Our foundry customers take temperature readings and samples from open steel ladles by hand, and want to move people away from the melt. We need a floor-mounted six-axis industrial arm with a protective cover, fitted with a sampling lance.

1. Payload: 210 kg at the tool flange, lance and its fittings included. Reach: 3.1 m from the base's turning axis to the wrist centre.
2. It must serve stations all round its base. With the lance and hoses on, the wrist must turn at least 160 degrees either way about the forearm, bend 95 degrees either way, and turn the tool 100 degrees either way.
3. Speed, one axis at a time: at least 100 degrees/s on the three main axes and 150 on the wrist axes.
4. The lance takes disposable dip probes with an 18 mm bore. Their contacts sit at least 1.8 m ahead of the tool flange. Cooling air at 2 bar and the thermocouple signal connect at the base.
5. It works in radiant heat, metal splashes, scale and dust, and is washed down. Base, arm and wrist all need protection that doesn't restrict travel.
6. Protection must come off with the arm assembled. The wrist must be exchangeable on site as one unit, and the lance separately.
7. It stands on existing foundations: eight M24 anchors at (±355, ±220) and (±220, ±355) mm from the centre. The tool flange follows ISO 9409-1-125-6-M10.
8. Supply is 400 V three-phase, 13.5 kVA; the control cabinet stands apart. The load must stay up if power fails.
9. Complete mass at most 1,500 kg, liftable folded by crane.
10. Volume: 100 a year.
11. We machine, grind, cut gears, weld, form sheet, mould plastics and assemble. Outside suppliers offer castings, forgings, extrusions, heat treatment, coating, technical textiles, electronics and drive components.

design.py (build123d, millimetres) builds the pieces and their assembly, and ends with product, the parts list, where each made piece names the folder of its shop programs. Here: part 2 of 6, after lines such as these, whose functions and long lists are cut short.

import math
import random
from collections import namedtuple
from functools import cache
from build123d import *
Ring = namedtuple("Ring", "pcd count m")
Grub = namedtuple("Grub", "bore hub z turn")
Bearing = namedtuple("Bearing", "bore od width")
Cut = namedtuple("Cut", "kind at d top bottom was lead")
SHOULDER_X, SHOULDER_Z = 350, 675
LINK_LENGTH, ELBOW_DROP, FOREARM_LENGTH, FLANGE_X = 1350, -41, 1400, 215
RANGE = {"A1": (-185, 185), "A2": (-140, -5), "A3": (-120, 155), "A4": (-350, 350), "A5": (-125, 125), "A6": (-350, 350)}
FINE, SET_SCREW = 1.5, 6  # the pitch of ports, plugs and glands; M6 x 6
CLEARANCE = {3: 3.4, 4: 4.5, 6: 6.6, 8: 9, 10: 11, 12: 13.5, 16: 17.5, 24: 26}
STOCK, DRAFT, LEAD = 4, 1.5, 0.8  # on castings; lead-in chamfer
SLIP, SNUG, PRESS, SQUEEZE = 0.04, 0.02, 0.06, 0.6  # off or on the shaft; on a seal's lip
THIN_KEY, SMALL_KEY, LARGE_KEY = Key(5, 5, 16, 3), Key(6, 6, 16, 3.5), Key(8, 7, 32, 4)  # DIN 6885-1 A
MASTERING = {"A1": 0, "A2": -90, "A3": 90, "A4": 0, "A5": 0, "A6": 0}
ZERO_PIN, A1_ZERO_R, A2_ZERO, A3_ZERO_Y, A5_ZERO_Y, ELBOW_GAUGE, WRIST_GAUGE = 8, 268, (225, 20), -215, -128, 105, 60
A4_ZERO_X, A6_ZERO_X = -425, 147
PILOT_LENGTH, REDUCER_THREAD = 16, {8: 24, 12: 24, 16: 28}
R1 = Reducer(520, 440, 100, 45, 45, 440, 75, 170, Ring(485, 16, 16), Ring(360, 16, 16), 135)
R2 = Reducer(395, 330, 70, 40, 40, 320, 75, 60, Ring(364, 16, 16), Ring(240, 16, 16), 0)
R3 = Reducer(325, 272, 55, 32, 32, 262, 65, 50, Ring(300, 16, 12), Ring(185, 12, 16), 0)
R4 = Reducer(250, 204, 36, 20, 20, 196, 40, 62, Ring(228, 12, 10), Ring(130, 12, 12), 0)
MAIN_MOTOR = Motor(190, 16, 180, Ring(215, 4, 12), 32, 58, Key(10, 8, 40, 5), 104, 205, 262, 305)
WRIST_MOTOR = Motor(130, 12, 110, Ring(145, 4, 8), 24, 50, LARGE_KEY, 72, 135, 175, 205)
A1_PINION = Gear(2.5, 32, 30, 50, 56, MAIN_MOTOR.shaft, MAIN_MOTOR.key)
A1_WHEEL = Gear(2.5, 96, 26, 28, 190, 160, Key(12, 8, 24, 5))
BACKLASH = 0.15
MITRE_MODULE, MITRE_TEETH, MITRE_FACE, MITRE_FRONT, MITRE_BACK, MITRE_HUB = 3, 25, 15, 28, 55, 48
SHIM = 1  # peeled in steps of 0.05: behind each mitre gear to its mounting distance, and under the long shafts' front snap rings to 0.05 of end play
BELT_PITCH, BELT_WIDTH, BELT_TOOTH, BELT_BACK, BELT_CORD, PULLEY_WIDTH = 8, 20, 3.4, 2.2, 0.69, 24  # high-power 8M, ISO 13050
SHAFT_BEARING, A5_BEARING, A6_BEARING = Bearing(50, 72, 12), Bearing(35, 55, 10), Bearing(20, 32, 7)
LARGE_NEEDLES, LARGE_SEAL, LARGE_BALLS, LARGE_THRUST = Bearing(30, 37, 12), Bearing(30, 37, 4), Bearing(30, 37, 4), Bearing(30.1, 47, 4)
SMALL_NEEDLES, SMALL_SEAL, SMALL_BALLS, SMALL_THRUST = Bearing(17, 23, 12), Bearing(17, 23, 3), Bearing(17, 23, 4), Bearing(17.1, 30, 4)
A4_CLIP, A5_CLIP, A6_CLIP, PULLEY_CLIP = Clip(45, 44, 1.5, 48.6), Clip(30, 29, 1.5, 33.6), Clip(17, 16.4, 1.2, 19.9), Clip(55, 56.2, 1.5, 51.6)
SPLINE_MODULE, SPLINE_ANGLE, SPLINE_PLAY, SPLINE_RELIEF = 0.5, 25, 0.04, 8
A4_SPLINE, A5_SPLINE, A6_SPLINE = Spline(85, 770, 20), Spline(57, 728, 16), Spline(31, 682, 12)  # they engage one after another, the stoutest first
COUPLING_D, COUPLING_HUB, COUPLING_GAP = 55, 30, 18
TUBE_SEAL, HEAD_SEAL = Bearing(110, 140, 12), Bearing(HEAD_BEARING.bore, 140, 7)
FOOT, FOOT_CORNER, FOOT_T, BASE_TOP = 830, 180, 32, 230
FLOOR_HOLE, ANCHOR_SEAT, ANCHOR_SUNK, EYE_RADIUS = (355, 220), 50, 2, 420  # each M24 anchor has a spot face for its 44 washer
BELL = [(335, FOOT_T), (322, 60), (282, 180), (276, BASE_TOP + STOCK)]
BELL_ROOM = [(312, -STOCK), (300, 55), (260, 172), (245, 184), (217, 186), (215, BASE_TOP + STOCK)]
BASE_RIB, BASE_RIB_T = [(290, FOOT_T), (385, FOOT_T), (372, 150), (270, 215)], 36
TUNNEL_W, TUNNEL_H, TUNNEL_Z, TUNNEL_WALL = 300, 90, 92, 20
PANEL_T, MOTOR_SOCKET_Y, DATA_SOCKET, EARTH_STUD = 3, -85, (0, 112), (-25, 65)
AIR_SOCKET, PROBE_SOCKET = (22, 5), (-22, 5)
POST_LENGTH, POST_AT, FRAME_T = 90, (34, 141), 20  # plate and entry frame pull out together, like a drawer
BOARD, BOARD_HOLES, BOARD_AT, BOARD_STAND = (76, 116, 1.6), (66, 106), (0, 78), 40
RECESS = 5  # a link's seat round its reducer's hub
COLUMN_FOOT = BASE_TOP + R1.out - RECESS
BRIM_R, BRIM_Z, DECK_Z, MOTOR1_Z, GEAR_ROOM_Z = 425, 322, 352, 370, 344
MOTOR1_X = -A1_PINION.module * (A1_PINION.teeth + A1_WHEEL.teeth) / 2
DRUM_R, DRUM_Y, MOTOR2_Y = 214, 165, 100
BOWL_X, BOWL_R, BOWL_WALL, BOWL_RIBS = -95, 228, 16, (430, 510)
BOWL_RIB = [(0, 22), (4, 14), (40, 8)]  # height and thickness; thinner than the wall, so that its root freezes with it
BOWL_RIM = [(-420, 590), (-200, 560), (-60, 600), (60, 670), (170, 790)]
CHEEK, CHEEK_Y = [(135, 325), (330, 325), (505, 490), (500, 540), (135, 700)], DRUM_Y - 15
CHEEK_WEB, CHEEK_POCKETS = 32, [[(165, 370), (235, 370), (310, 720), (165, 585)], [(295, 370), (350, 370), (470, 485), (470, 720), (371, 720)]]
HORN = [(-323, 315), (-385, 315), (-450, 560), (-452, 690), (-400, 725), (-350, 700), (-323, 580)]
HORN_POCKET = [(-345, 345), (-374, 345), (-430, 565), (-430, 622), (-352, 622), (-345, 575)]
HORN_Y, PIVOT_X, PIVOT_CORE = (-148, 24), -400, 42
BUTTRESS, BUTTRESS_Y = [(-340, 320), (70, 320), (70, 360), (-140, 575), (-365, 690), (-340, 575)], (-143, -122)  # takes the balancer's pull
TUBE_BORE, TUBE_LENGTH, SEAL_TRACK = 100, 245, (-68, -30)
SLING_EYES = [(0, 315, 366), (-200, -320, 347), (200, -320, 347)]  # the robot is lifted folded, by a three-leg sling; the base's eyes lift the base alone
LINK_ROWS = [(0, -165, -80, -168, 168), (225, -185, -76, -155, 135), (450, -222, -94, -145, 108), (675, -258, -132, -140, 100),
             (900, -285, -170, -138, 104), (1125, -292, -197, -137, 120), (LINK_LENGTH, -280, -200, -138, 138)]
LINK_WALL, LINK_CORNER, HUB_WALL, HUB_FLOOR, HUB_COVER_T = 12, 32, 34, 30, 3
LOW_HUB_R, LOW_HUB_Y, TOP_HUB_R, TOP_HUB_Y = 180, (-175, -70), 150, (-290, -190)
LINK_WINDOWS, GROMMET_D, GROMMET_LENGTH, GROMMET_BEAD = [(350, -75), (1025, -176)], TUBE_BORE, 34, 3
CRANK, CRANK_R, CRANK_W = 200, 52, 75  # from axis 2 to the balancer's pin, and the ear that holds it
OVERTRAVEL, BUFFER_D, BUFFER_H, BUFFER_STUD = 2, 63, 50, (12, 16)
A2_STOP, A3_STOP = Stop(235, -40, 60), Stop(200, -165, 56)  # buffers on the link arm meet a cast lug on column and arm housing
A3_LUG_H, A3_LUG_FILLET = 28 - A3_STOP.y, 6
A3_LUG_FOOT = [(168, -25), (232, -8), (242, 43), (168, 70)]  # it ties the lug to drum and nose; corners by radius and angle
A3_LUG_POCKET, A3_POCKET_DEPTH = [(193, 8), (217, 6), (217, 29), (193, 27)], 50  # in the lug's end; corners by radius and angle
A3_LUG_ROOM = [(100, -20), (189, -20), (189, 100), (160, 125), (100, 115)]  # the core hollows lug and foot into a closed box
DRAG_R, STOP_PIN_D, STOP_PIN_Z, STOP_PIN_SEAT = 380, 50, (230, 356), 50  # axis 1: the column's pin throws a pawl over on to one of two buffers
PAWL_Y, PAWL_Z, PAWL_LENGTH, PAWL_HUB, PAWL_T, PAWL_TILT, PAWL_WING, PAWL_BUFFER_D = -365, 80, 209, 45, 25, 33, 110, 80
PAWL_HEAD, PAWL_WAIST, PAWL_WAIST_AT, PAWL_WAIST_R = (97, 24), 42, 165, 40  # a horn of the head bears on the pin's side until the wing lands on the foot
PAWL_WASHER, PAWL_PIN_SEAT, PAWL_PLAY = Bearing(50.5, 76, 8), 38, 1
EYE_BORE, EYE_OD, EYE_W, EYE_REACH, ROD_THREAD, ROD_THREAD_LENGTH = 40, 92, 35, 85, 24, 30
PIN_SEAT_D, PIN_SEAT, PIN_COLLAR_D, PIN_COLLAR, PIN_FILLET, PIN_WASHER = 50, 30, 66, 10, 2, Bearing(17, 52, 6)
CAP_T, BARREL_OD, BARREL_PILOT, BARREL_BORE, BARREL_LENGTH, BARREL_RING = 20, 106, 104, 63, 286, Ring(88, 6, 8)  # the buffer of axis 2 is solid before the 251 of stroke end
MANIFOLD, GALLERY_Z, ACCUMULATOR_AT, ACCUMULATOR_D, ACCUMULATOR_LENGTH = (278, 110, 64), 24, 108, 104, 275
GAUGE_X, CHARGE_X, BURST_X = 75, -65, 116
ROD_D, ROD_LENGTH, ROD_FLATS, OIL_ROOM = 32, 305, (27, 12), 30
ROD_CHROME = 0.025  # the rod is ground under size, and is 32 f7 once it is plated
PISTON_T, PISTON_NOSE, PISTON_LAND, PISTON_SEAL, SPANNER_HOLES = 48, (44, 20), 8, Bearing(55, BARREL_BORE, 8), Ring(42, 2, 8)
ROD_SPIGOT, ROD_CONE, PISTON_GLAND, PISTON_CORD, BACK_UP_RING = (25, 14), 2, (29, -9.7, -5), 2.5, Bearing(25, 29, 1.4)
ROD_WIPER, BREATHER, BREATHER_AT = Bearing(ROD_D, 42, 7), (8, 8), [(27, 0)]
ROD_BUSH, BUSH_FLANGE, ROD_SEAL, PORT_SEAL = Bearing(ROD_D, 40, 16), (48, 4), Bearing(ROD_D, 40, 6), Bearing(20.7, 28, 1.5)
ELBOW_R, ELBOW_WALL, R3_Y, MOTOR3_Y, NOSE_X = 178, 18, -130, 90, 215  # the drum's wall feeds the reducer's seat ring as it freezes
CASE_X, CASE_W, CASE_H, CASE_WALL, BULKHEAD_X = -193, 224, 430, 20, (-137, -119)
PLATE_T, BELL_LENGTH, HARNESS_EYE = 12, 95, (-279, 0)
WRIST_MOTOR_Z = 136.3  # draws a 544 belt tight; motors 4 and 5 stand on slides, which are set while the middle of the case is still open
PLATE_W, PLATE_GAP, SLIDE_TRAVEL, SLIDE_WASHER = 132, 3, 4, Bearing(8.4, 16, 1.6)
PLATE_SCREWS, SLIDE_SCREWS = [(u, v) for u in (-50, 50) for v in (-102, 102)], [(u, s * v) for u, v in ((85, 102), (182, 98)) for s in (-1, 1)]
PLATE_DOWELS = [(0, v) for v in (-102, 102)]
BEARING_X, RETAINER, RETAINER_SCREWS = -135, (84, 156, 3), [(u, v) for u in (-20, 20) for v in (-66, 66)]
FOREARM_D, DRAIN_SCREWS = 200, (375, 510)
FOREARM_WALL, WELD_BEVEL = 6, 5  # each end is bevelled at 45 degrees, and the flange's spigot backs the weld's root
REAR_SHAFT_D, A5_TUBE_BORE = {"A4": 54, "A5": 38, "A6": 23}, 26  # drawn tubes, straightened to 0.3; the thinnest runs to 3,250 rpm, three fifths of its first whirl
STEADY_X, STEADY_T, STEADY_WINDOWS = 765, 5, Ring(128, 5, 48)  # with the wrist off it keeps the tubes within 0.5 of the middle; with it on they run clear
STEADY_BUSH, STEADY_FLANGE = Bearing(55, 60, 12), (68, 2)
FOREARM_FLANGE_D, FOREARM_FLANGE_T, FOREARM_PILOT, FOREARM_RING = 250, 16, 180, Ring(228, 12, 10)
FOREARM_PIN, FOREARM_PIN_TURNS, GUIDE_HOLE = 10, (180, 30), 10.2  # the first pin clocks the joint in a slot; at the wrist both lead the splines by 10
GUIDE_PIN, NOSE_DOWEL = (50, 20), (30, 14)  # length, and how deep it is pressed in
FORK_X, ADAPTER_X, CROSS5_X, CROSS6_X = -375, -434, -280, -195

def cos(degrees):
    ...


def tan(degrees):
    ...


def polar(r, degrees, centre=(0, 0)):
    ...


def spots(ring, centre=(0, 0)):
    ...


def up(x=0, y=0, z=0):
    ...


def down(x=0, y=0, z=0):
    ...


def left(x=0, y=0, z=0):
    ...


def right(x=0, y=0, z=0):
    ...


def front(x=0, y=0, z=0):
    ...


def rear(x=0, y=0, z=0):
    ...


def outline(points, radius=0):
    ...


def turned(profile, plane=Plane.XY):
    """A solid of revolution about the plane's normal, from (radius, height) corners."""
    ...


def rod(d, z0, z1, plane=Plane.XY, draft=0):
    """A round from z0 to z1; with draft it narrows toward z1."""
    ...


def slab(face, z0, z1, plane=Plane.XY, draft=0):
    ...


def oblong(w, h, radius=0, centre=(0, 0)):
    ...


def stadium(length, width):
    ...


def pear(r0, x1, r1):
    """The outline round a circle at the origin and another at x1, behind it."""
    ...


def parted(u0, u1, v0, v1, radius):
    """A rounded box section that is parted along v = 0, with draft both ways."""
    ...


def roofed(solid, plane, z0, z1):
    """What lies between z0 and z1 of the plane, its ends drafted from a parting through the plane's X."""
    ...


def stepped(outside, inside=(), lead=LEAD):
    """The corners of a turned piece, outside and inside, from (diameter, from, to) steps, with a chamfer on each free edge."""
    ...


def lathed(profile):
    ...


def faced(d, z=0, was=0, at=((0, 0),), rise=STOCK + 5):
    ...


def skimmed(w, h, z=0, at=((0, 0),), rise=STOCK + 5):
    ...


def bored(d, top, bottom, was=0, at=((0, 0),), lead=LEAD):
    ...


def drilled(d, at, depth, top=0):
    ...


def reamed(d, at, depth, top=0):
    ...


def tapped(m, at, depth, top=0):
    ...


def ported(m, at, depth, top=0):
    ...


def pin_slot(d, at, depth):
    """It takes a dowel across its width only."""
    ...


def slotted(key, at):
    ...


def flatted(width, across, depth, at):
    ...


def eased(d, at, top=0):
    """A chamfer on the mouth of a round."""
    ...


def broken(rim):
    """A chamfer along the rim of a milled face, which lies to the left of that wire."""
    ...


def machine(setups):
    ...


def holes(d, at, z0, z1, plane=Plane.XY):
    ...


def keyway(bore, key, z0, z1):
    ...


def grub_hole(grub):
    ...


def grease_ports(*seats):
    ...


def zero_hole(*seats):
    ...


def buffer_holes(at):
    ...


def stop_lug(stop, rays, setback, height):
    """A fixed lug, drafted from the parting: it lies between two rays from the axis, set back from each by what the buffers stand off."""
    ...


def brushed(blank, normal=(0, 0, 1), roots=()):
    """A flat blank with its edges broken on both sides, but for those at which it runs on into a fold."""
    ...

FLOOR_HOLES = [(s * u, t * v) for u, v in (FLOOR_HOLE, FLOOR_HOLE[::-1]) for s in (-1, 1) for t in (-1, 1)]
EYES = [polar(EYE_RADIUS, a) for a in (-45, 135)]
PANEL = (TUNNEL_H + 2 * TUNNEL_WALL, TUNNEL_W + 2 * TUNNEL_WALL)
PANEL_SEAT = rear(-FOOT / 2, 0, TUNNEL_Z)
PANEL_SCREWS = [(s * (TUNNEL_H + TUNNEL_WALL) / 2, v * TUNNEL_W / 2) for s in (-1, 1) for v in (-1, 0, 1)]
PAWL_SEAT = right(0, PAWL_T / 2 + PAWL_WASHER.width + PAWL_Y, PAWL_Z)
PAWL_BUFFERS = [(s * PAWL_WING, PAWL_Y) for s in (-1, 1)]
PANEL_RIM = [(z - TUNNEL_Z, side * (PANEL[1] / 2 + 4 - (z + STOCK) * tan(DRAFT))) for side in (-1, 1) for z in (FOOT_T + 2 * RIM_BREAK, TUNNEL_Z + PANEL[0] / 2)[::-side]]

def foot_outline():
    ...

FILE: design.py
BASE_CUTS = {
    "foot": (down(), [faced(FOOT + 125, was=2 * BELL_ROOM[0][0], rise=STOCK), bored(CLEARANCE[24], 0, -FOOT_T - 1, at=FLOOR_HOLES), broken(foot_outline().outer_wire()),
                      reamed(20, [polar(EYE_RADIUS, a) for a in (-45, 135)], 18)]),  # for two locating pins in the floor plate
    "reducer seat": (up(z=BASE_TOP), [faced(570, was=420, rise=STOCK), bored(R1.pilot, 0, -PILOT_LENGTH - 4, 428), tapped(16, spots(R1.case_ring), 30),
                                      reamed(ZERO_PIN, [(0, -A1_ZERO_R)], 12), broken(Wire.make_circle(BELL[-1][0]))]),
    "anchor seats": (up(z=FOOT_T), [faced(ANCHOR_SEAT, -ANCHOR_SUNK, at=FLOOR_HOLES, rise=3), eased(ANCHOR_SEAT, FLOOR_HOLES), eased(CLEARANCE[24], FLOOR_HOLES, -ANCHOR_SUNK)]),
    "pawl seat": (PAWL_SEAT, [faced(PAWL_WASHER.od + 4, rise=STOCK + 2), bored(STOP_PIN_D, 0, -PAWL_PIN_SEAT)]),
    "connector face": (PANEL_SEAT, [skimmed(PANEL[0] + 70, PANEL[1] + 20, rise=STOCK + 2), tapped(6, PANEL_SCREWS, 12), broken(Wire.make_polygon(PANEL_RIM, close=False))]),
}
BASE_HOLES = {"eyes and buffers": (up(z=FOOT_T), [tapped(16, EYES, FOOT_T + 4), buffer_holes(PAWL_BUFFERS)])}


@cache
def base_blank():
    with BuildPart() as part:
        add(slab(foot_outline(), -STOCK, FOOT_T, draft=DRAFT))
        add(turned([(0, FOOT_T), *BELL, (0, BELL[-1][1])]))
        rib = slab(outline(BASE_RIB), -BASE_RIB_T, BASE_RIB_T, right()) & slab(oblong(FOOT, BASE_RIB_T), FOOT_T, BASE_TOP, draft=DRAFT)
        add([Rot(0, 0, turn) * rib for turn in range(-135, 136, 45) if turn != -90])
        add(slab(oblong(116, 80, 6, (0, PAWL_SEAT.origin.Y + 34.5)), FOOT_T, PAWL_Z + 60, draft=DRAFT))
        add(slab(oblong(200, PANEL[1] + 8, 6, (100 - FOOT / 2 - STOCK - 2, 0)), -STOCK, TUNNEL_Z + PANEL[0] / 2, draft=DRAFT))
        add(turned([(0, -STOCK), *BELL_ROOM, (0, BELL_ROOM[-1][1])]), mode=Mode.SUBTRACT)
    return part.part


def base_cores():
    return [slab(oblong(TUNNEL_H, TUNNEL_W, 8), -200, 40, PANEL_SEAT)]


def make_base():
    with BuildPart() as part:
        add(base_blank())
        add(base_cores(), mode=Mode.SUBTRACT)
        machine(BASE_CUTS | BASE_HOLES)
    return part.part


def make_stop_pawl():
    """Tilted either way, one wing lies flat on its buffer."""
    under, tip = FOOT_T + BUFFER_H - PAWL_Z, PAWL_WING + PAWL_BUFFER_D / 2
    wing = [tuple(Vector(corner).rotate(Axis.Z, PAWL_TILT))[:2] for corner in ((0, under), (tip, under), (tip, under + 20))]
    with BuildPart() as part:
        with BuildSketch() as sketch:
            add(outline([*wing, (0, 150), *((-u, v) for u, v in wing[::-1])]))
            Circle(PAWL_HUB)
            Rectangle(2 * PAWL_HUB, PAWL_LENGTH, align=(Align.CENTER, Align.MIN))
            with Locations([(side * (PAWL_WAIST / 2 + PAWL_WAIST_R), PAWL_WAIST_AT) for side in (-1, 1)]):
                Circle(PAWL_WAIST_R, mode=Mode.SUBTRACT)
            with Locations((0, PAWL_LENGTH)):
                SlotOverall(*PAWL_HEAD)
            fillet([corner for corner in sketch.vertices() if abs(corner.X) < PAWL_HEAD[0] / 2 + 1 and 20 < corner.Y < PAWL_LENGTH], 8)
        extrude(amount=PAWL_T)
        holes(STOP_PIN_D + PAWL_PLAY, [(0, 0)], 0, PAWL_T)
    return part.part


PAWL_GRIP = PAWL_WASHER.width + PAWL_T + PAWL_PLAY
PAWL_PIN = [(STOP_PIN_D + PRESS, -PAWL_PIN_SEAT, PAWL_GRIP), (64, PAWL_GRIP, PAWL_GRIP + 8)]
STOP_PIN = (STOP_PIN_D + PRESS, *STOP_PIN_Z)


def make_pawl_pin():
    return lathed(stepped(PAWL_PIN))


def make_stop_pin():
    return lathed(stepped([STOP_PIN]))


SOCKET_SCREWS = [(u, MOTOR_SOCKET_Y + v) for u in (-16, 16) for v in (-51.5, 51.5)]  # size 16 B bulkhead housing
BOARD_SCREWS = [(s * BOARD_HOLES[0] / 2, t * BOARD_HOLES[1] / 2) for s in (-1, 1) for t in (-1, 1)]
SPACERS = [(BOARD_AT[0] + u, BOARD_AT[1] + v) for u, v in BOARD_SCREWS]
POSTS = [(s * POST_AT[0], t * POST_AT[1]) for s in (-1, 1) for t in (-1, 1)]


def connector_blank():
    with BuildPart() as part:
        extrude(oblong(*PANEL, 8), PANEL_T)
        extrude(oblong(36, 86, 3, (0, MOTOR_SOCKET_Y)), PANEL_T, mode=Mode.SUBTRACT)
        for d, at in ((CLEARANCE[6], [*PANEL_SCREWS, EARTH_STUD]), (CLEARANCE[4], SOCKET_SCREWS + POSTS), (CLEARANCE[3], SPACERS),
                      (25.2, [DATA_SOCKET]), (12.4, [AIR_SOCKET, PROBE_SOCKET])):
            holes(d, at, 0, PANEL_T)
    return part.part


def make_connector_plate():
    return brushed(connector_blank())


def make_resolver_board():
    with BuildPart() as part:
        extrude(oblong(*BOARD[:2]), BOARD[2])
        holes(3.2, BOARD_SCREWS, 0, BOARD[2])
    return part.part


# Column

CARRIER_SCREWS = [p for p in spots(R1.hub_ring) if math.dist(p, (MOTOR1_X, 0)) > 70]  # none where the pinion runs
CARRIER_PLUGS = [p for p in spots(R1.hub_ring) if p not in CARRIER_SCREWS]  # they close the gear room's floor, and drain it
R2_SEAT, MOTOR2_SEAT = right(SHOULDER_X, 0, SHOULDER_Z), left(SHOULDER_X, MOTOR2_Y, SHOULDER_Z)
MOTOR1_SEAT, PIVOT_SEAT = up(MOTOR1_X, 0, MOTOR1_Z), right(PIVOT_X, LOW_HUB_Y[0], SHOULDER_Z)
COLUMN_PORT = up(62, 85, DECK_Z + 1)
MOTOR1_SCREWS = spots(MAIN_MOTOR.ring, (MOTOR1_X, 0))
STOP_FLOOR, PIN_BOSS = COLUMN_FOOT - STOP_PIN_Z[1], (DRAG_R + 40, 337)
A2_RAYS = (OVERTRAVEL - RANGE["A2"][0], 180 - RANGE["A2"][1] - OVERTRAVEL)  # the link arm's two buffers are half a turn apart


def pin_seat(top=0, at=((0, 0),), cored=0, rise=STOCK + 5):
    return [faced(2 * CRANK_R + 12, top, 0, at, rise), bored(PIN_SEAT_D, top, top - PIN_SEAT - 2, cored, at, PIN_FILLET), tapped(16, at, 31, top - PIN_SEAT - 2)]


COLUMN_CUTS = {
    "underside": (down(z=COLUMN_FOOT), [faced(500, was=310, rise=STOCK + 3), bored(R1.hub, 0, -RECESS, 310), tapped(16, CARRIER_SCREWS, 30, -RECESS),
                                        bored(STOP_PIN_D, STOP_FLOOR + STOP_PIN_SEAT, STOP_FLOOR, at=[(0, -DRAG_R)]), reamed(ZERO_PIN, [(0, A1_ZERO_R)], 30, -8)]),
    "deck": (up(z=MOTOR1_Z), [faced(202, at=[(MOTOR1_X, 0)], rise=STOCK), faced(50, at=MOTOR1_SCREWS, rise=STOCK + 2), faced(124, was=TUBE_BORE, rise=STOCK),
                              bored(MAIN_MOTOR.pilot, 0, -RECESS, 90, [(MOTOR1_X, 0)]), bored(TUBE_SEAL.bore, 0, GEAR_ROOM_Z - MOTOR1_Z - 1, 100),
                              tapped(12, MOTOR1_SCREWS, 30), *(faced(46, z - MOTOR1_Z, at=[(x, y)], rise=STOCK) for x, y, z in SLING_EYES)]),
    "reducer seat": (R2_SEAT, [faced(R2.od + 5, was=310, rise=STOCK), bored(R2.pilot, 0, -PILOT_LENGTH - 4, 318), tapped(16, spots(R2.case_ring), 34),
                               reamed(ZERO_PIN, [tuple(Vector(A2_ZERO).rotate(Axis.Z, 180 - MASTERING["A2"]))[:2]], CHEEK_WEB + 1)]),
    "balancer pivot": (PIVOT_SEAT, pin_seat(cored=PIVOT_CORE, rise=STOCK)),
    "motor seat": (MOTOR2_SEAT, [faced(280, was=160, rise=STOCK), bored(MAIN_MOTOR.pilot, 0, -8, 168), tapped(12, spots(MAIN_MOTOR.ring), 28)]),
}
COLUMN_HOLES = {**grease_ports(COLUMN_PORT), "eyes": (up(), [tapped(20, [(x, y)], 42, z) for x, y, z in SLING_EYES])}


def stop_ear():
    """It carries the stop lug of axis 2 on the drum."""
    return slab(Rot(0, 0, sum(A2_RAYS) / 2 - 180) * pear(DRUM_R - 14, -A2_STOP.r, 44), 0, 45, R2_SEAT, DRAFT).mirror(Plane.XZ)


def column_lug():
    return R2_SEAT * stop_lug(A2_STOP, A2_RAYS, BUFFER_H, BUFFER_D / 2 - A2_STOP.y)


def buttress():
    """As the pattern has it: the bowl's core leaves only its outer wall."""
    return slab(outline(BUTTRESS), 0, -BUTTRESS_Y[0], right(), DRAFT)


@cache
def column_blank():
    drum, low = left(SHOULDER_X, 0, SHOULDER_Z), COLUMN_FOOT - STOCK - 2
    with BuildPart() as bowl:
        r = BOWL_R + BOWL_WALL
        ribs = [(r + out, z + side * thick / 2) for z in BOWL_RIBS for side in (-1, 1) for out, thick in BOWL_RIB[::-side]]
        add(turned([(0, BRIM_Z), (r + 16, BRIM_Z), (r, DECK_Z + 10), *ribs, (r, 800), (0, 800)], up(BOWL_X)))
        add(slab(outline([(-420, 200), *BOWL_RIM, (170, 200)]), 0, 400, right(), DRAFT).mirror(Plane.XZ), mode=Mode.INTERSECT)
    with BuildPart() as part:
        add(roofed(rod(2 * BRIM_R, low, DECK_Z), up(), BRIM_Z - 18, BRIM_Z + 8.5))
        add(roofed(turned([(0, low), (236, low), (246, BRIM_Z - 10), (300, BRIM_Z - 2), (240, DECK_Z - 6), (0, DECK_Z + 20)]), up(), low + 1, 500))
        add(bowl.part)
        add(slab(outline(CHEEK, 12), 0, CHEEK_Y, right(), DRAFT).mirror(Plane.XZ))
        add([slab(outline(pocket, 12), -DRUM_Y, -CHEEK_WEB, right(), DRAFT) for pocket in CHEEK_POCKETS], mode=Mode.SUBTRACT)
        add(turned([(0, -STOCK), (DRUM_R - 1, -STOCK), (DRUM_R, 0), (DRUM_R - 2, 45), (DRUM_R - 24, 65), (DRUM_R - 28, DRUM_Y - 6), (DRUM_R - 34, DRUM_Y), (0, DRUM_Y)], drum))
        add(turned([(0, MOTOR2_Y + STOCK), (132, MOTOR2_Y + STOCK), (136, MOTOR2_Y - 2), (156, MOTOR2_Y - 2), (162, MOTOR2_Y + 6), (166, DRUM_Y), (0, DRUM_Y)], drum), mode=Mode.SUBTRACT)
        horn = outline(HORN, 15)
        add([slab(horn, 0, -HORN_Y[0], right(), DRAFT), slab(horn, 0, HORN_Y[1], right(), DRAFT).mirror(Plane.XZ)])
        add(slab(outline(HORN_POCKET, 10), HORN_Y[0], -4, right(), 2).mirror(Plane.XZ), mode=Mode.SUBTRACT)
        add([rod(100, LOW_HUB_Y[0], STOCK, PIVOT_SEAT, DRAFT), buttress(), stop_ear(), column_lug()])
        add(rod(PIVOT_CORE, STOCK, -PIN_SEAT, PIVOT_SEAT, 2), mode=Mode.SUBTRACT)
        add(slab(oblong(110, 70, 6, (0, PIN_BOSS[1])), 170, PIN_BOSS[0], right(), DRAFT).mirror(Plane.XZ))  # for the stop pin and one eye
        add([slab(oblong(64, 50, 6, (x, 333)), 0, 32 - y, right(), DRAFT) for x, y, _ in SLING_EYES[1:]])
    return part.part


def column_cores():
    pad, foot = MOTOR1_Z + STOCK, COLUMN_FOOT - 2 * STOCK - 2
    with BuildPart() as bowl:
        add(turned([(0, DECK_Z), (BOWL_R - 10, DECK_Z), (BOWL_R, DECK_Z + 10), (BOWL_R, 780), (0, 800)], up(BOWL_X)))
        add([rod(d, DECK_Z, pad, up(*spot), 10) for d, at in ((202, [(MOTOR1_X, 0)]), (50, MOTOR1_SCREWS), (150, [(0, 0)])) for spot in at], mode=Mode.SUBTRACT)
        add([buttress().split(right(y=BUTTRESS_Y[1])), stop_ear(), column_lug()], mode=Mode.SUBTRACT)
        add(turned([(0, foot - 40), (214, foot - 40), (214, foot + 34), (202, foot + 34), (202, foot), (155, foot), (155, foot + 40), (128, foot + 40), (128, GEAR_ROOM_Z), (0, GEAR_ROOM_Z)]))
        add([rod(100, GEAR_ROOM_Z, pad), rod(94, foot, pad, up(MOTOR1_X)), rod(168, DECK_Z, pad, up(MOTOR1_X))])
        add(slab(oblong(40, 76, centre=(MOTOR1_X - 29, 0)), foot, foot + 34))
    drum = turned([(0, -50), (158, -50), (160, 0), (158, 76), (85, 76), (83, MOTOR2_Y + 40), (0, MOTOR2_Y + 40)], left(SHOULDER_X, 0, SHOULDER_Z))
    return [bowl.part, drum, rod(PIVOT_CORE, -230, -80, PIVOT_SEAT)]


def column_deck():
    """The floor of the bowl, with the pads for motor 1 and the cable tube."""
    return turned([(0, BRIM_Z), (BOWL_R + 12, BRIM_Z), (BOWL_R - 12, DECK_Z + 2), (BOWL_R - 20, MOTOR1_Z + 10), (0, MOTOR1_Z + 10)], up(BOWL_X))


def make_column():
    with BuildPart() as part:
        add([column_blank(), column_deck()])
        add(column_cores(), mode=Mode.SUBTRACT)
        machine(COLUMN_CUTS | COLUMN_HOLES)
    return part.part


TUBE_STEPS = [(TUBE_SEAL.bore - 1, -TUBE_LENGTH, SEAL_TRACK[0] - 4), (TUBE_SEAL.bore, *SEAL_TRACK), (TUBE_SEAL.bore + 1.5 * PRESS, SEAL_TRACK[1] + 4, 0), (122, 0, 6)]
TUBE_BORES = [(TUBE_BORE, -TUBE_LENGTH, 6)]


def make_cable_tube():
    return lathed(stepped(TUBE_STEPS, TUBE_BORES))


# Link arm

Hub = namedtuple("Hub", "x r y reducer")
HUBS = (Hub(0, LOW_HUB_R, LOW_HUB_Y, R2), Hub(LINK_LENGTH, TOP_HUB_R, TOP_HUB_Y, R3))
LUG_W, LUG_TIP, ELBOW_LUG_X = BUFFER_D + 1, A2_STOP.y + BUFFER_D / 2 + 0.5, LINK_LENGTH - A3_STOP.r
BUFFER_SEATS = [up(A2_STOP.r, A2_STOP.y), up(-A2_STOP.r, A2_STOP.y), up(ELBOW_LUG_X, A3_STOP.y, A3_STOP.lug / 2), down(ELBOW_LUG_X, A3_STOP.y, -A3_STOP.lug / 2)]
HUB_STOCK = STOCK + 2


def hub_cover_ring(hub):
    return Ring(2 * hub.r - 48, 6, 6)


def inner_hub_cuts(hub):
    at, y = [(hub.x, 0)], hub.y[1]
    return [faced(2 * hub.r + 10, y, 110, at), bored(hub.reducer.hub, y, y - RECESS, 110, at),
            drilled(CLEARANCE[16], spots(hub.reducer.hub_ring, at[0]), HUB_FLOOR + STOCK + 1, y - RECESS)]


def outer_hub_cuts(hub):
    at, y, floor = [(hub.x, 0)], -hub.y[0], RECESS + HUB_FLOOR - hub.y[1]
    return [faced(2 * hub.r - 20, y, 2 * (hub.r - HUB_WALL) - 10, at), faced(hub.reducer.hub_ring.pcd + 34, floor, 110, at, STOCK + 1),
            tapped(6, spots(hub_cover_ring(hub), at[0]), 12, y)]


LINK_CUTS = {
    "reducer side": (left(), [faced(130, LUG_TIP, at=[(-A2_STOP.r, 30)]), *(cut for hub in HUBS for cut in inner_hub_cuts(hub)),
                              *(bored(GROMMET_D, y, y - GROMMET_LENGTH, GROMMET_D - 2 * STOCK, [(x, 0)], 0) for x, y in LINK_WINDOWS),
                              reamed(ZERO_PIN, [(-A2_ZERO[0], A2_ZERO[1])], 12, LUG_TIP)]),
    "cover side": (right(), [*(cut for hub in HUBS for cut in outer_hub_cuts(hub)), *pin_seat(-LOW_HUB_Y[0], [(0, CRANK)])]),
}
LINK_HOLES = {**{f"buffer {k}": (seat, [buffer_holes([(0, 0)])]) for k, seat in enumerate(BUFFER_SEATS, 1)}, **zero_hole(front(LINK_LENGTH + TOP_HUB_R, A3_ZERO_Y))}


def link_loft(wall):
    with BuildPart() as part:
        loft([Plane.YZ.offset(x) * parted(y0 + wall, y1 - wall, z0 + wall, z1 - wall, LINK_CORNER - wall) for x, y0, y1, z0, z1 in LINK_ROWS])
    return part.part


def link_lugs():
    """The buffers of axis 2 stand on the parting; the rear one's lug is a buttress on the hub."""
    near, far, root = LUG_W / 2 - A2_STOP.r, -LUG_W / 2 - A2_STOP.r, LINK_ROWS[1][2]
    web = [(-150, root), (-150, LINK_ROWS[0][1]), (-LOW_HUB_R - 5, LINK_ROWS[0][1]), (far, root)]
    slope = slab(outline([(far - 5, 0), (-170, -112), (-140, -112), (-140, 112), (-170, 112)]), 0, 200, right())
    rear_lug = [slab(outline(web), 0, 70, draft=DRAFT), slab(outline([*web, (far, LUG_TIP + STOCK), (near, LUG_TIP + STOCK), (near, root)]), 0, 70, draft=DRAFT).mirror(Plane.XY)]
    front_lug = slab(oblong(LUG_W, 90, centre=(A2_STOP.r, LUG_TIP - 45)), 0, A2_STOP.lug, draft=DRAFT).mirror(Plane.XY)
    elbow_lug = slab(oblong(LUG_W, 80, centre=(ELBOW_LUG_X, R3_Y - 47)), 0, A3_STOP.lug / 2, draft=DRAFT)
    return [*(half & slope for half in rear_lug), front_lug, elbow_lug, elbow_lug.mirror(Plane.XY)]


def lug_backs():
    """Behind a lug the wall is thick, as far as the hub."""
    return [slab(oblong(140, 130, 15, (A2_STOP.r - 25, A2_STOP.lug / 2)), -122, -60, left()), slab(oblong(130, 120, 15, (ELBOW_LUG_X + 20, 0)), -242, -180, left())]


@cache
def link_blank():
    with BuildPart() as part:
        add(link_loft(0))
        for hub in HUBS:
            y0, y1, plane = hub.y[0] - HUB_STOCK, hub.y[1] + HUB_STOCK, left(hub.x)
            add(roofed(rod(2 * hub.r, y0, y1, plane), plane, y0, y1))
        y0, y1 = LOW_HUB_Y[0] - HUB_STOCK, LOW_HUB_Y[0] + CRANK_W + HUB_STOCK
        add(roofed(slab(Rot(0, 0, 90) * pear(110, -CRANK, CRANK_R), y0, y1, left()), left(), y0, y1))
        add(link_lugs())
    return part.part


@cache
def link_cores():
    with BuildPart() as room:
        add(link_loft(LINK_WALL))
        add([rod(2 * hub.r - 20, -400, 0, left(hub.x)) for hub in HUBS] + lug_backs(), mode=Mode.SUBTRACT)
        add([rod(GROMMET_D - 2 * STOCK, y - 60, y + 60, left(x)) for x, y in LINK_WINDOWS])
    pockets = []
    for hub in HUBS:
        r, floor = hub.r - HUB_WALL, hub.y[1] - RECESS - HUB_FLOOR - STOCK
        pockets.append(turned([(0, hub.y[0] - 60), (r, hub.y[0] - 60), (r, floor - 5), (r - 5, floor), (60, floor), (60, hub.y[1] + 60), (0, hub.y[1] + 60)], left(hub.x)))
    return [room.part, *pockets]


def make_link_arm():
    with BuildPart() as part:
        add(link_blank())
        add(link_cores(), mode=Mode.SUBTRACT)
        machine(LINK_CUTS | LINK_HOLES)
    return part.part


def hub_cover(hub):
    with BuildPart() as part:
        add(rod(2 * hub.r - 28, 0, HUB_COVER_T))
        holes(CLEARANCE[6], spots(hub_cover_ring(hub)), 0, HUB_COVER_T)
    return part.part


def make_shoulder_cover():
    return hub_cover(HUBS[0])


def make_elbow_cover():
    return hub_cover(HUBS[1])


# Balancer. At 20 C the oil on the rod's side stands at 130 bar with the link arm upright (2.55 l of gas), and at 163 with it level:
# 38 kN, or 7,400 N m off axis 2. A fast move at 80 C gives 241 bar; the burst disc opens at 300 and the accumulators bear 350.
# It is pinned on with no pressure, then charged or let down through its coupling, by the gauge. The other side breathes through a sintered filter.
# Piston and eyes are drawn up to 300 N m, which is 70 kN against the 56 that they carry, and a set screw locks each.

PIN_END = PIN_COLLAR + EYE_W + 0.3
BALANCER_PIN = [(PIN_SEAT_D + PRESS, -PIN_SEAT, 0), (PIN_COLLAR_D, 0, PIN_COLLAR), (EYE_BORE - SLIP, PIN_COLLAR, PIN_END)]
PIN_HOLES = {"end": (up(z=PIN_END), [drilled(CLEARANCE[16], [(0, 0)], PIN_END + PIN_SEAT + 1)])}  # a 10.9 screw draws the collar on to the casting
STUD_RELIEF = (ROD_THREAD - 4.4, 6)
BALANCER_CAP = stepped([(ROD_THREAD, -ROD_THREAD_LENGTH, 0), (BARREL_OD, 0, CAP_T), (BARREL_BORE - 0.1, CAP_T, CAP_T + 4)], lead=1)
CAP_GROOVES = [(STUD_RELIEF[0], -STUD_RELIEF[1], 0)]
CAP_HOLES = {"flange": (down(), [drilled(CLEARANCE[8], spots(BARREL_RING), CAP_T + 1), tapped(BREATHER[0], BREATHER_AT, BREATHER[1] + 3), drilled(5, BREATHER_AT, CAP_T + 5)])}
BARREL = stepped([(BARREL_OD, 0, BARREL_LENGTH - 8), (BARREL_PILOT - SLIP, BARREL_LENGTH - 8, BARREL_LENGTH)], [(BARREL_BORE, 0, BARREL_LENGTH)])
BARREL_HOLES = {"rear": (down(), [tapped(8, spots(BARREL_RING), 19)]), "front": (up(z=BARREL_LENGTH), [tapped(8, spots(BARREL_RING), 19)])}
ROD_NECK = -ROD_SPIGOT[1] - ROD_CONE
ROD_TRACK = (ROD_D - SLIP - 2 * ROD_CHROME, 0, ROD_LENGTH)
BALANCER_ROD = stepped([(ROD_THREAD, -PISTON_T, ROD_NECK), (ROD_SPIGOT[0] - SLIP, -ROD_SPIGOT[1], 0), ROD_TRACK, (ROD_THREAD, ROD_LENGTH, ROD_LENGTH + ROD_THREAD_LENGTH)])
ROD_GROOVES = [(STUD_RELIEF[0], z, z + STUD_RELIEF[1]) for z in (ROD_NECK - STUD_RELIEF[1], ROD_LENGTH)]
ROD_CUTS = {name: (plane, [flatted(ROD_FLATS[1] + 2, ROD_D, (ROD_D - ROD_FLATS[0]) / 2, [(ROD_LENGTH - ROD_FLATS[1] / 2 + 1, 0)])])  # they stay outside the wiper
            for name, plane in (("first flat", front(ROD_D / 2)), ("second flat", rear(-ROD_D / 2)))}
PISTON = stepped([(BARREL_BORE - 0.1, -PISTON_T, -PISTON_NOSE[1]), (PISTON_NOSE[0], -PISTON_NOSE[1], 0)],  # the nose holds the gland that seals on the rod's spigot
                 [(ROD_THREAD, -PISTON_T, ROD_NECK - 0.25), (ROD_SPIGOT[0], ROD_NECK, 0)], 0.5)
PISTON_GROOVES = [(PISTON_SEAL.bore, -PISTON_NOSE[1] - PISTON_LAND - PISTON_SEAL.width, -PISTON_NOSE[1] - PISTON_LAND)]
PISTON_GRUB, EYE_GRUB = Grub(ROD_THREAD, BARREL_BORE - 0.1, SET_SCREW - PISTON_T, 0), Grub(ROD_THREAD, 40, EYE_REACH - 18, 0)  # the piston's lies on its dry side
PISTON_HOLES = {"pin spanner": (down(z=-PISTON_T), [drilled(SPANNER_HOLES.m, spots(SPANNER_HOLES), 9)]), **grub_hole(PISTON_GRUB)}
PORTS = [(s * ACCUMULATOR_AT, 0) for s in (-1, 1)]
GLAND_FLOOR = OIL_ROOM + ROD_BUSH.width + ROD_SEAL.width + 0.3  # the flanged bush closes the groove, ISO 5597 32 x 40 x 6.3
MANIFOLD_CUTS = {
    "barrel side": (down(), [bored(BARREL_PILOT, 0, -RECESS), bored(72, -RECESS, -RECESS - 2.4, lead=0), bored(52, -RECESS - 2.4, -OIL_ROOM, lead=0),
                             bored(ROD_BUSH.od, -OIL_ROOM, -GLAND_FLOOR), bored(ROD_D + 0.3, -GLAND_FLOOR, ROD_WIPER.width - MANIFOLD[2] - 1, lead=0),
                             drilled(CLEARANCE[8], spots(BARREL_RING), MANIFOLD[2] - RECESS, -RECESS), ported(20, PORTS, 21)]),  # ISO 9974-1 ports
    "rod side": (up(z=MANIFOLD[2]), [bored(ROD_WIPER.od, 0, -ROD_WIPER.width)]),  # ISO 6195 B
}
MANIFOLD_HOLES = {name: (plane, [drilled(8.5, [(0, 0)], MANIFOLD[0] / 2 - 24), ported(12, [(0, 0)], 15)])
                  for name, plane in (("top", front(MANIFOLD[0] / 2, 0, GALLERY_Z)), ("bottom", rear(-MANIFOLD[0] / 2, 0, GALLERY_Z)))}
SERVICE_SEAT, SERVICE_PORTS = right(0, -MANIFOLD[1] / 2, GALLERY_Z), [(x, 0) for x in (GAUGE_X, CHARGE_X, BURST_X)]
SERVICE_HOLES = {"side": (SERVICE_SEAT, [drilled(6, SERVICE_PORTS, MANIFOLD[1] / 2), ported(12, SERVICE_PORTS, 15)])}


def turned_piece(profile, cuts=None, grooves=()):
    with BuildPart() as part:
        add(lathed(profile))
        for d, z0, z1 in grooves:
            add(turned([(d / 2, z0), (d, z0), (d, z1), (d / 2, z1)]), mode=Mode.SUBTRACT)
        machine(cuts or {})
    return part.part


@cache
def make_balancer_pin():
    with BuildPart() as part:
        add(lathed(stepped(BALANCER_PIN)))
        fillet([edge for edge in part.edges().filter_by(GeomType.CIRCLE) if edge.radius < PIN_SEAT_D / 2 + 1 and -0.1 < edge.arc_center.Z < PIN_COLLAR + 0.1], PIN_FILLET)
        machine(PIN_HOLES)
    return part.part


def make_balancer_cap():
    return turned_piece(BALANCER_CAP, CAP_HOLES, CAP_GROOVES)


def make_balancer_barrel():
    return turned_piece(BARREL, BARREL_HOLES)

def make_balancer_rod():
    return turned_piece(BALANCER_ROD, ROD_CUTS, ROD_GROOVES)


def make_balancer_piston():
    with BuildPart() as part:
        add(turned_piece(PISTON, PISTON_HOLES, PISTON_GROOVES))
        add(rod(*PISTON_GLAND), mode=Mode.SUBTRACT)
    return part.part


def make_balancer_head():
    with BuildPart() as part:
        extrude(oblong(*MANIFOLD[:2]), MANIFOLD[2])
        machine(MANIFOLD_CUTS | MANIFOLD_HOLES | SERVICE_HOLES)
    return part.part


# Arm housing

def slide_screws(side):
    return [(side * u, v) for u, v in SLIDE_SCREWS]


R3_SEAT, MOTOR3_SEAT = right(y=R3_Y), left(y=MOTOR3_Y)
NOSE_SEAT, CASE_SEAT = front(NOSE_X, 0, ELBOW_DROP), rear(CASE_X, 0, ELBOW_DROP)
BULKHEAD, BEARING_FACE, SHOULDER_D = CASE_X - BULKHEAD_X[0], CASE_X - BEARING_X, SHAFT_BEARING.od - 6
FOREARM_PINS = [polar(FOREARM_RING.pcd / 2, turn) for turn in FOREARM_PIN_TURNS]
ARM_CUTS = {
    "reducer seat": (R3_SEAT, [faced(R3.od + 5, was=250, rise=STOCK), bored(R3.pilot, 0, -PILOT_LENGTH - 4, 262), tapped(12, spots(R3.case_ring), 27)]),
    "motor seat": (MOTOR3_SEAT, [faced(268, was=160, rise=STOCK + 20), bored(MAIN_MOTOR.pilot, 0, -8, 170), tapped(12, spots(MAIN_MOTOR.ring), 28)]),
    "nose": (NOSE_SEAT, [faced(280, was=160, rise=32), bored(FOREARM_PILOT, 0, -RECESS, 170), tapped(10, spots(FOREARM_RING), 23),
                         reamed(FOREARM_PIN, FOREARM_PINS[:1], NOSE_DOWEL[1] + 1)]),
    "gear case": (CASE_SEAT, [skimmed(CASE_H + 10, CASE_W + 10), faced(168, BEARING_FACE, 60, rise=3), bored(SHAFT_BEARING.od, BEARING_FACE, BEARING_FACE - SHAFT_BEARING.width, 60),
                              bored(SHOULDER_D, BEARING_FACE - SHAFT_BEARING.width, CASE_X - BULKHEAD_X[1] - 0.5, 60, lead=0), tapped(6, RETAINER_SCREWS, 11, BEARING_FACE),
                              tapped(8, PLATE_SCREWS + slide_screws(1) + slide_screws(-1), 20), reamed(8, PLATE_DOWELS, 12)]),
}
ARM_HOLES = zero_hole(up(0, A3_ZERO_Y + ELBOW_GAUGE, ELBOW_R - 3))


def arm_lug():
    """The stop lug of axis 3 on its foot, with a fillet under each face that a buffer meets."""
    rays, foot = (RANGE["A3"][1] + OVERTRAVEL - 180, RANGE["A3"][0] - OVERTRAVEL + 180), -A3_STOP.y - BUFFER_D / 2 - A3_LUG_FILLET
    lug = right() * stop_lug(A3_STOP, rays, BUFFER_H + A3_STOP.lug / 2, A3_LUG_H)
    with BuildPart() as part:
        add([lug, slab(outline([polar(*corner) for corner in A3_LUG_FOOT]), 0, foot, right(), DRAFT)])
        fillet([edge for edge in part.edges().filter_by_position(Axis.Y, -foot - 1, 1 - foot) if lug.is_inside(edge.center(), 0.01)], A3_LUG_FILLET)
        add(slab(outline([polar(*corner) for corner in A3_LUG_POCKET], 8), A3_LUG_H, A3_LUG_H - A3_POCKET_DEPTH, right(), 2), mode=Mode.SUBTRACT)
    return part.part


@cache
def arm_blank():
    case = slab(parted(-CASE_H / 2, CASE_H / 2, -CASE_W / 2, CASE_W / 2, 45), -100, 10, CASE_SEAT)
    with BuildPart() as part:
        add(turned([(0, R3_Y - STOCK), (ELBOW_R - 4, R3_Y - STOCK), (ELBOW_R, 0), (ELBOW_R - 4, 30), (ELBOW_R - 18, 62), (132, MOTOR3_Y + STOCK), (0, MOTOR3_Y + STOCK)], left()))
        add(roofed(turned([(0, -110), (72, -110), (88, -70), (104, -34), (125, -26), (125, 10), (0, 10)], NOSE_SEAT), NOSE_SEAT, -200, STOCK + 2))
        add(roofed(case, CASE_SEAT, CASE_X - BULKHEAD_X[1], STOCK + 2))
        add(arm_lug())
    return part.part


@cache
def arm_cores():
    with BuildPart() as room:
        r = ELBOW_R - ELBOW_WALL
        add(turned([(0, R3_Y + 28), (r - 13, R3_Y + 28), (r - 3, R3_Y + 38), (r, 0), (r - 5, 28), (r - 17, 52), (r - 34, MOTOR3_Y - 22), (0, MOTOR3_Y - 22)], left()))
        split(bisect_by=front(BULKHEAD_X[1]))
        add([rod(262, R3_Y - 60, R3_Y + 28, left()), rod(258, R3_Y, R3_Y + R3.back + 4, left()), rod(170, 0, MOTOR3_Y + 50, left())])
        add(slab(outline(A3_LUG_ROOM, 15), ELBOW_WALL, -R3_Y - 28, right()))
        add(turned([(0, -110), (58, -110), (74, -68), (85, -38), (85, 60), (0, 60)], NOSE_SEAT))
        add([slab(oblong(CASE_H - 2 * CASE_WALL, CASE_W - 2 * CASE_WALL, 30), BULKHEAD, 60, CASE_SEAT), rod(60, BULKHEAD - 30, BULKHEAD, CASE_SEAT)])
    return [room.part]


def make_arm_housing():
    with BuildPart() as part:
        add(arm_blank())
        add(arm_cores(), mode=Mode.SUBTRACT)
        machine(ARM_CUTS | ARM_HOLES)
    return part.part


MOTOR_SPOTS = [(s * WRIST_MOTOR_Z, 0) for s in (1, -1, 0)]
PLATE_CUTS = {"motor side": (up(z=PLATE_T).rotated((0, 0, 90)), [bored(WRIST_MOTOR.pilot, 0, -PLATE_T - 0.5, WRIST_MOTOR.pilot - 4),
                                                                 pin_slot(8, [PLATE_DOWELS[1][::-1]], PLATE_T + 0.5)])}
PLATE_HOLES = {"jig": (up(z=PLATE_T), [tapped(8, spots(WRIST_MOTOR.ring), PLATE_T + 3), drilled(CLEARANCE[8], PLATE_SCREWS, PLATE_T + 1), reamed(8, PLATE_DOWELS[:1], PLATE_T + 1)])}


def motor_plate_blank():
    return plate(oblong(PLATE_W, CASE_W, 2), PLATE_T, (WRIST_MOTOR.pilot - 4, [(0, 0)]))


def make_motor_plate():
    with BuildPart() as part:
        add(motor_plate_blank())
        machine(PLATE_CUTS | PLATE_HOLES)
    return part.part


def slide_cuts(side):
    slots = Cut("slot", slide_screws(side), (CLEARANCE[8] + SLIDE_TRAVEL, CLEARANCE[8]), 0, -PLATE_T - 0.5, 0, 0)
    return {"motor side": (up(z=PLATE_T), [bored(WRIST_MOTOR.pilot, 0, -PLATE_T - 0.5, WRIST_MOTOR.pilot - 4, [(side * WRIST_MOTOR_Z, 0)]), slots])}


def slide_holes(side):
    return {"jig": (up(z=PLATE_T), [tapped(8, spots(WRIST_MOTOR.ring, (side * WRIST_MOTOR_Z, 0)), PLATE_T + 3)])}


def slide_blank(side):
    """The lower one has the eye that holds the harness."""
    with BuildPart() as part:
        extrude(oblong(CASE_H - 4, CASE_W, 45), PLATE_T)
        split(bisect_by=front(side * (PLATE_W / 2 + PLATE_GAP)), keep=Keep.TOP if side > 0 else Keep.BOTTOM)
        if side < 0:
            extrude(Pos(HARNESS_EYE[0] + 70, HARNESS_EYE[1]) * stadium(GROMMET_D + 160, GROMMET_D + 20), PLATE_T)
            holes(GROMMET_D, [HARNESS_EYE], 0, PLATE_T)
        holes(WRIST_MOTOR.pilot - 4, [(side * WRIST_MOTOR_Z, 0)], 0, PLATE_T)
    return part.part


def motor_slide(side):
    with BuildPart() as part:
        add(slide_blank(side))
        machine(slide_cuts(side) | slide_holes(side))
    return part.part


def make_a4_motor_slide():
    return motor_slide(1)


def make_a5_motor_slide():
    return motor_slide(-1)


def make_bearing_retainer():
    return plate(oblong(*RETAINER[:2], 20), RETAINER[2], (SHOULDER_D, [(0, 0)]), (CLEARANCE[6], RETAINER_SCREWS))


MOTOR_BELL = stepped([(WRIST_MOTOR.pilot - SLIP, -4, 0), (134, 0, BELL_LENGTH)], [(96, -4, BELL_LENGTH - RECESS), (WRIST_MOTOR.pilot, BELL_LENGTH - RECESS, BELL_LENGTH)])
SOCKET_DEPTH, A3_SHAFT_D, A3_SHAFT_LENGTH, A3_KEY_Z = 48, 25, 152, -132
A3_SHAFT = stepped([(A3_SHAFT_D - SLIP, -A3_SHAFT_LENGTH, -10), (48, -10, SOCKET_DEPTH)], [(0, -A3_SHAFT_LENGTH, 0), (MAIN_MOTOR.shaft, 0, SOCKET_DEPTH)])
SOCKET_SLOT = Cut("slot", [(SOCKET_DEPTH / 2 + 4, 0)], (SOCKET_DEPTH + 6, MAIN_MOTOR.key.width), 12, 0, 0, 0)  # through the wall, for the motor's key
A3_GRUB, PINION_GRUB = Grub(MAIN_MOTOR.shaft, 48, SOCKET_DEPTH / 2, 180), Grub(A1_PINION.bore, A1_PINION.hub, 41, 90)
A3_SHAFT_CUTS = {"keyways": (front(A3_SHAFT_D / 2), [slotted(LARGE_KEY, [(A3_KEY_Z, 0)]), SOCKET_SLOT])}


def make_motor_bell():
    return lathed(MOTOR_BELL)


def make_a3_input_shaft():
    return turned_piece(A3_SHAFT, A3_SHAFT_CUTS | grub_hole(A3_GRUB))


# Spur gears

def gear_blank(gear):
    return stepped([(gear.module * (gear.teeth + 2), 0, gear.face), (gear.hub, gear.face, gear.length)], [(gear.bore, 0, gear.length)], 0.5)


def spur_gear(gear, grub=None):
    pitch = gear.module * gear.teeth / 2
    base, root, tip = pitch * cos(20), pitch - 1.25 * gear.module, pitch + 1.1 * gear.module
    involute = lambda r: math.degrees(math.sqrt(max(r / base, 1) ** 2 - 1) - math.acos(min(base / r, 1)))
    half = lambda r: 90 / gear.teeth - math.degrees(BACKLASH / 2 / pitch) + involute(pitch) - involute(r)
    foot, step = max(root, base), 360 / gear.teeth
    with BuildPart() as part:
        edges = []
        for turn in (k * step for k in range(gear.teeth)):
            for side in (-1, 1):
                edges.append(Edge.make_three_point_arc(*(polar(r, turn + side * half(r)) for r in (foot, (foot + tip) / 2, tip))))
                if foot > root:
                    edges.append(Edge.make_line(*(polar(r, turn + side * half(r)) for r in (root, foot))))
            edges.append(Edge.make_line(polar(tip, turn - half(tip)), polar(tip, turn + half(tip))))
            edges.append(Edge.make_line(polar(root, turn + half(root)), polar(root, turn + step - half(root))))
        extrude(Face(Wire(edges)), gear.length, dir=(0, 0, 1))
        add(lathed(gear_blank(gear)), mode=Mode.INTERSECT)
        keyway(gear.bore, gear.key, 0, gear.length)
        machine(grub_hole(grub))
    return part.part


def make_a1_pinion():
    return spur_gear(A1_PINION, PINION_GRUB)


def make_a1_wheel():
    return spur_gear(A1_WHEEL)


# Forearm, and the three drives in it, whose heights count from axis 3. Each is a tube that is located at the elbow, and a shaft that is
# located in the wrist; they meet in a greased spline, so the wrist comes off as a unit. The mitre gears thrust back through needle
# thrust bearings on to the collar of the axis 4 shaft, which lies in its reducer.

TUBE_X = (NOSE_X + FOREARM_FLANGE_T, FOREARM_LENGTH + ADAPTER_X - FOREARM_FLANGE_T)
FOREARM_FLANGE = [(FOREARM_PILOT - SLIP, -3, 0), (FOREARM_FLANGE_D, 0, FOREARM_FLANGE_T), (FOREARM_D - 2 * FOREARM_WALL - 0.4, FOREARM_FLANGE_T, FOREARM_FLANGE_T + 5)]
FOREARM_BORE = [(160, -3, FOREARM_FLANGE_T + 5)]
FOREARM_FLANGE_CUTS = {"joint face": (down(), [drilled(CLEARANCE[10], spots(FOREARM_RING), FOREARM_FLANGE_T + 1), drilled(GUIDE_HOLE, FOREARM_PINS[1:], FOREARM_FLANGE_T + 1)])}
CLOCKING_SLOT = pin_slot(FOREARM_PIN, FOREARM_PINS[:1], FOREARM_FLANGE_T + 0.5)
STEADY_CUTS = {"bush seat": (up(z=STEADY_T), [bored(STEADY_BUSH.od, 0, -STEADY_T - 0.5, STEADY_BUSH.od - 4, lead=0.5)])}
DRAIN_SEAT, DRAIN_SPOTS = rear(-FOREARM_D / 2), [(z, 0) for z in DRAIN_SCREWS]
FOREARM_HOLES = {"drains": (DRAIN_SEAT, [tapped(5, DRAIN_SPOTS, FOREARM_WALL + 3)])}
ADAPTER_SEAT = FORK_X - R4.out - ADAPTER_X
WRIST_ADAPTER = stepped([(FOREARM_FLANGE_D, 0, ADAPTER_SEAT + 3)], [(FOREARM_PILOT, 0, 4), (70, 4, ADAPTER_SEAT), (R4.hub, ADAPTER_SEAT, ADAPTER_SEAT + 3)])
WRIST_ADAPTER_CUTS = {"holes": (down(), [tapped(10, spots(FOREARM_RING), ADAPTER_SEAT + 6), drilled(CLEARANCE[R4.hub_ring.m], spots(R4.hub_ring), ADAPTER_SEAT - 3, -4),
                                         reamed(FOREARM_PIN, [(u, -v) for u, v in FOREARM_PINS], ADAPTER_SEAT + 4)]),
                      **zero_hole(front(FOREARM_FLANGE_D / 2, 0, A4_ZERO_X - ADAPTER_X))}

PULLEY_NOSE = 6  # it bears on the inner ring ahead of it
PULLEY4_X = BEARING_X - PULLEY_NOSE
PULLEY5_X = PULLEY4_X - PULLEY_WIDTH - 4
A5_BEARING_X, A6_BEARING_X = PULLEY5_X + PULLEY_NOSE, PULLEY5_X - PULLEY_WIDTH - 2
HUB_SPACER = Bearing(20.1, 23.5, 8)
REAR_ENDS = {"A4": A5_BEARING_X + A5_BEARING.width, "A5": A6_BEARING_X + A6_BEARING.width, "A6": A6_BEARING_X - HUB_SPACER.width - COUPLING_HUB}
MITRE5_X, MITRE6_X, MITRE_LENGTH = FOREARM_LENGTH + CROSS5_X - MITRE_BACK, FOREARM_LENGTH + CROSS6_X - MITRE_BACK, MITRE_BACK - MITRE_FRONT
A4_FRONT, A5_FRONT, A6_FRONT = MITRE5_X - LARGE_THRUST.width, MITRE6_X - SMALL_THRUST.width, MITRE6_X + MITRE_LENGTH + SHIM + 4
COLLAR_D, COLLAR_T, R4_INPUT_X, END_PLAY = 56, 6, FOREARM_LENGTH + FORK_X - R4.out + 5, 0.05
A4_KEY_X, A5_KEY_X, A6_KEY_X = R4_INPUT_X + 28, MITRE5_X + MITRE_LENGTH / 2, MITRE6_X + MITRE_LENGTH / 2
A4_CLIPS = [R4_INPUT_X - END_PLAY - A4_CLIP.thickness]
A5_CLIPS, A6_CLIPS = ([spline.x - END_PLAY - clip.thickness, x + MITRE_LENGTH + SHIM + END_PLAY] for spline, clip, x in ((A4_SPLINE, A5_CLIP, MITRE5_X), (A5_SPLINE, A6_CLIP, MITRE6_X)))


def spline_d(spline, modules=0):
    return SPLINE_MODULE * (spline.teeth + 2 * modules)


def spline_corners(spline, root, tip, play=0):
    """Root and tip count in modules from the pitch circle."""
    half = lambda h: math.degrees((SPLINE_MODULE * (math.pi / 2 - 2 * h * tan(SPLINE_ANGLE)) - play) / spline_d(spline))
    return [polar(spline_d(spline, h) / 2, 360 * k / spline.teeth + side * half(h)) for k in range(spline.teeth) for side, h in ((-1, root), (-1, tip), (1, tip), (1, root))]


def socket_corners(spline):
    return spline_corners(spline, -1.1, 1.2)


def socket_span(spline):
    return spline.x - SPLINE_RELIEF / 2, spline.x + spline.length


def rear_profile(axis, spline, bearing, x, *bores):
    end, mouth, socket = REAR_ENDS[axis], spline.x + spline.length, spline_d(spline, -1)
    return stepped([(bearing.bore + 0.01, end, x + bearing.width), (REAR_SHAFT_D[axis], x + bearing.width, mouth)],
                   [*bores, (socket, bores[-1][2] + (socket - bores[-1][0]) / 4 if bores else end, mouth)])


def rear_shaft(profile, spline, grooves=()):
    with BuildPart() as part:
        add(turned_piece(profile, grooves=grooves))
        add(slab(outline(socket_corners(spline)), *socket_span(spline)), mode=Mode.SUBTRACT)
    return part.part


def spline_step(spline):
    return spline_d(spline, 1), spline.x, spline.x + spline.length


def relief_end(spline):
    return spline.x + spline.length + SPLINE_RELIEF


def shaft_grooves(spline, clip, places):
    """The hob's run-out, and the grooves of the snap rings."""
    return [(spline_d(spline, -1.5), spline.x + spline.length, relief_end(spline)), *((clip.groove, x - END_PLAY, x + clip.thickness + END_PLAY) for x in places)]
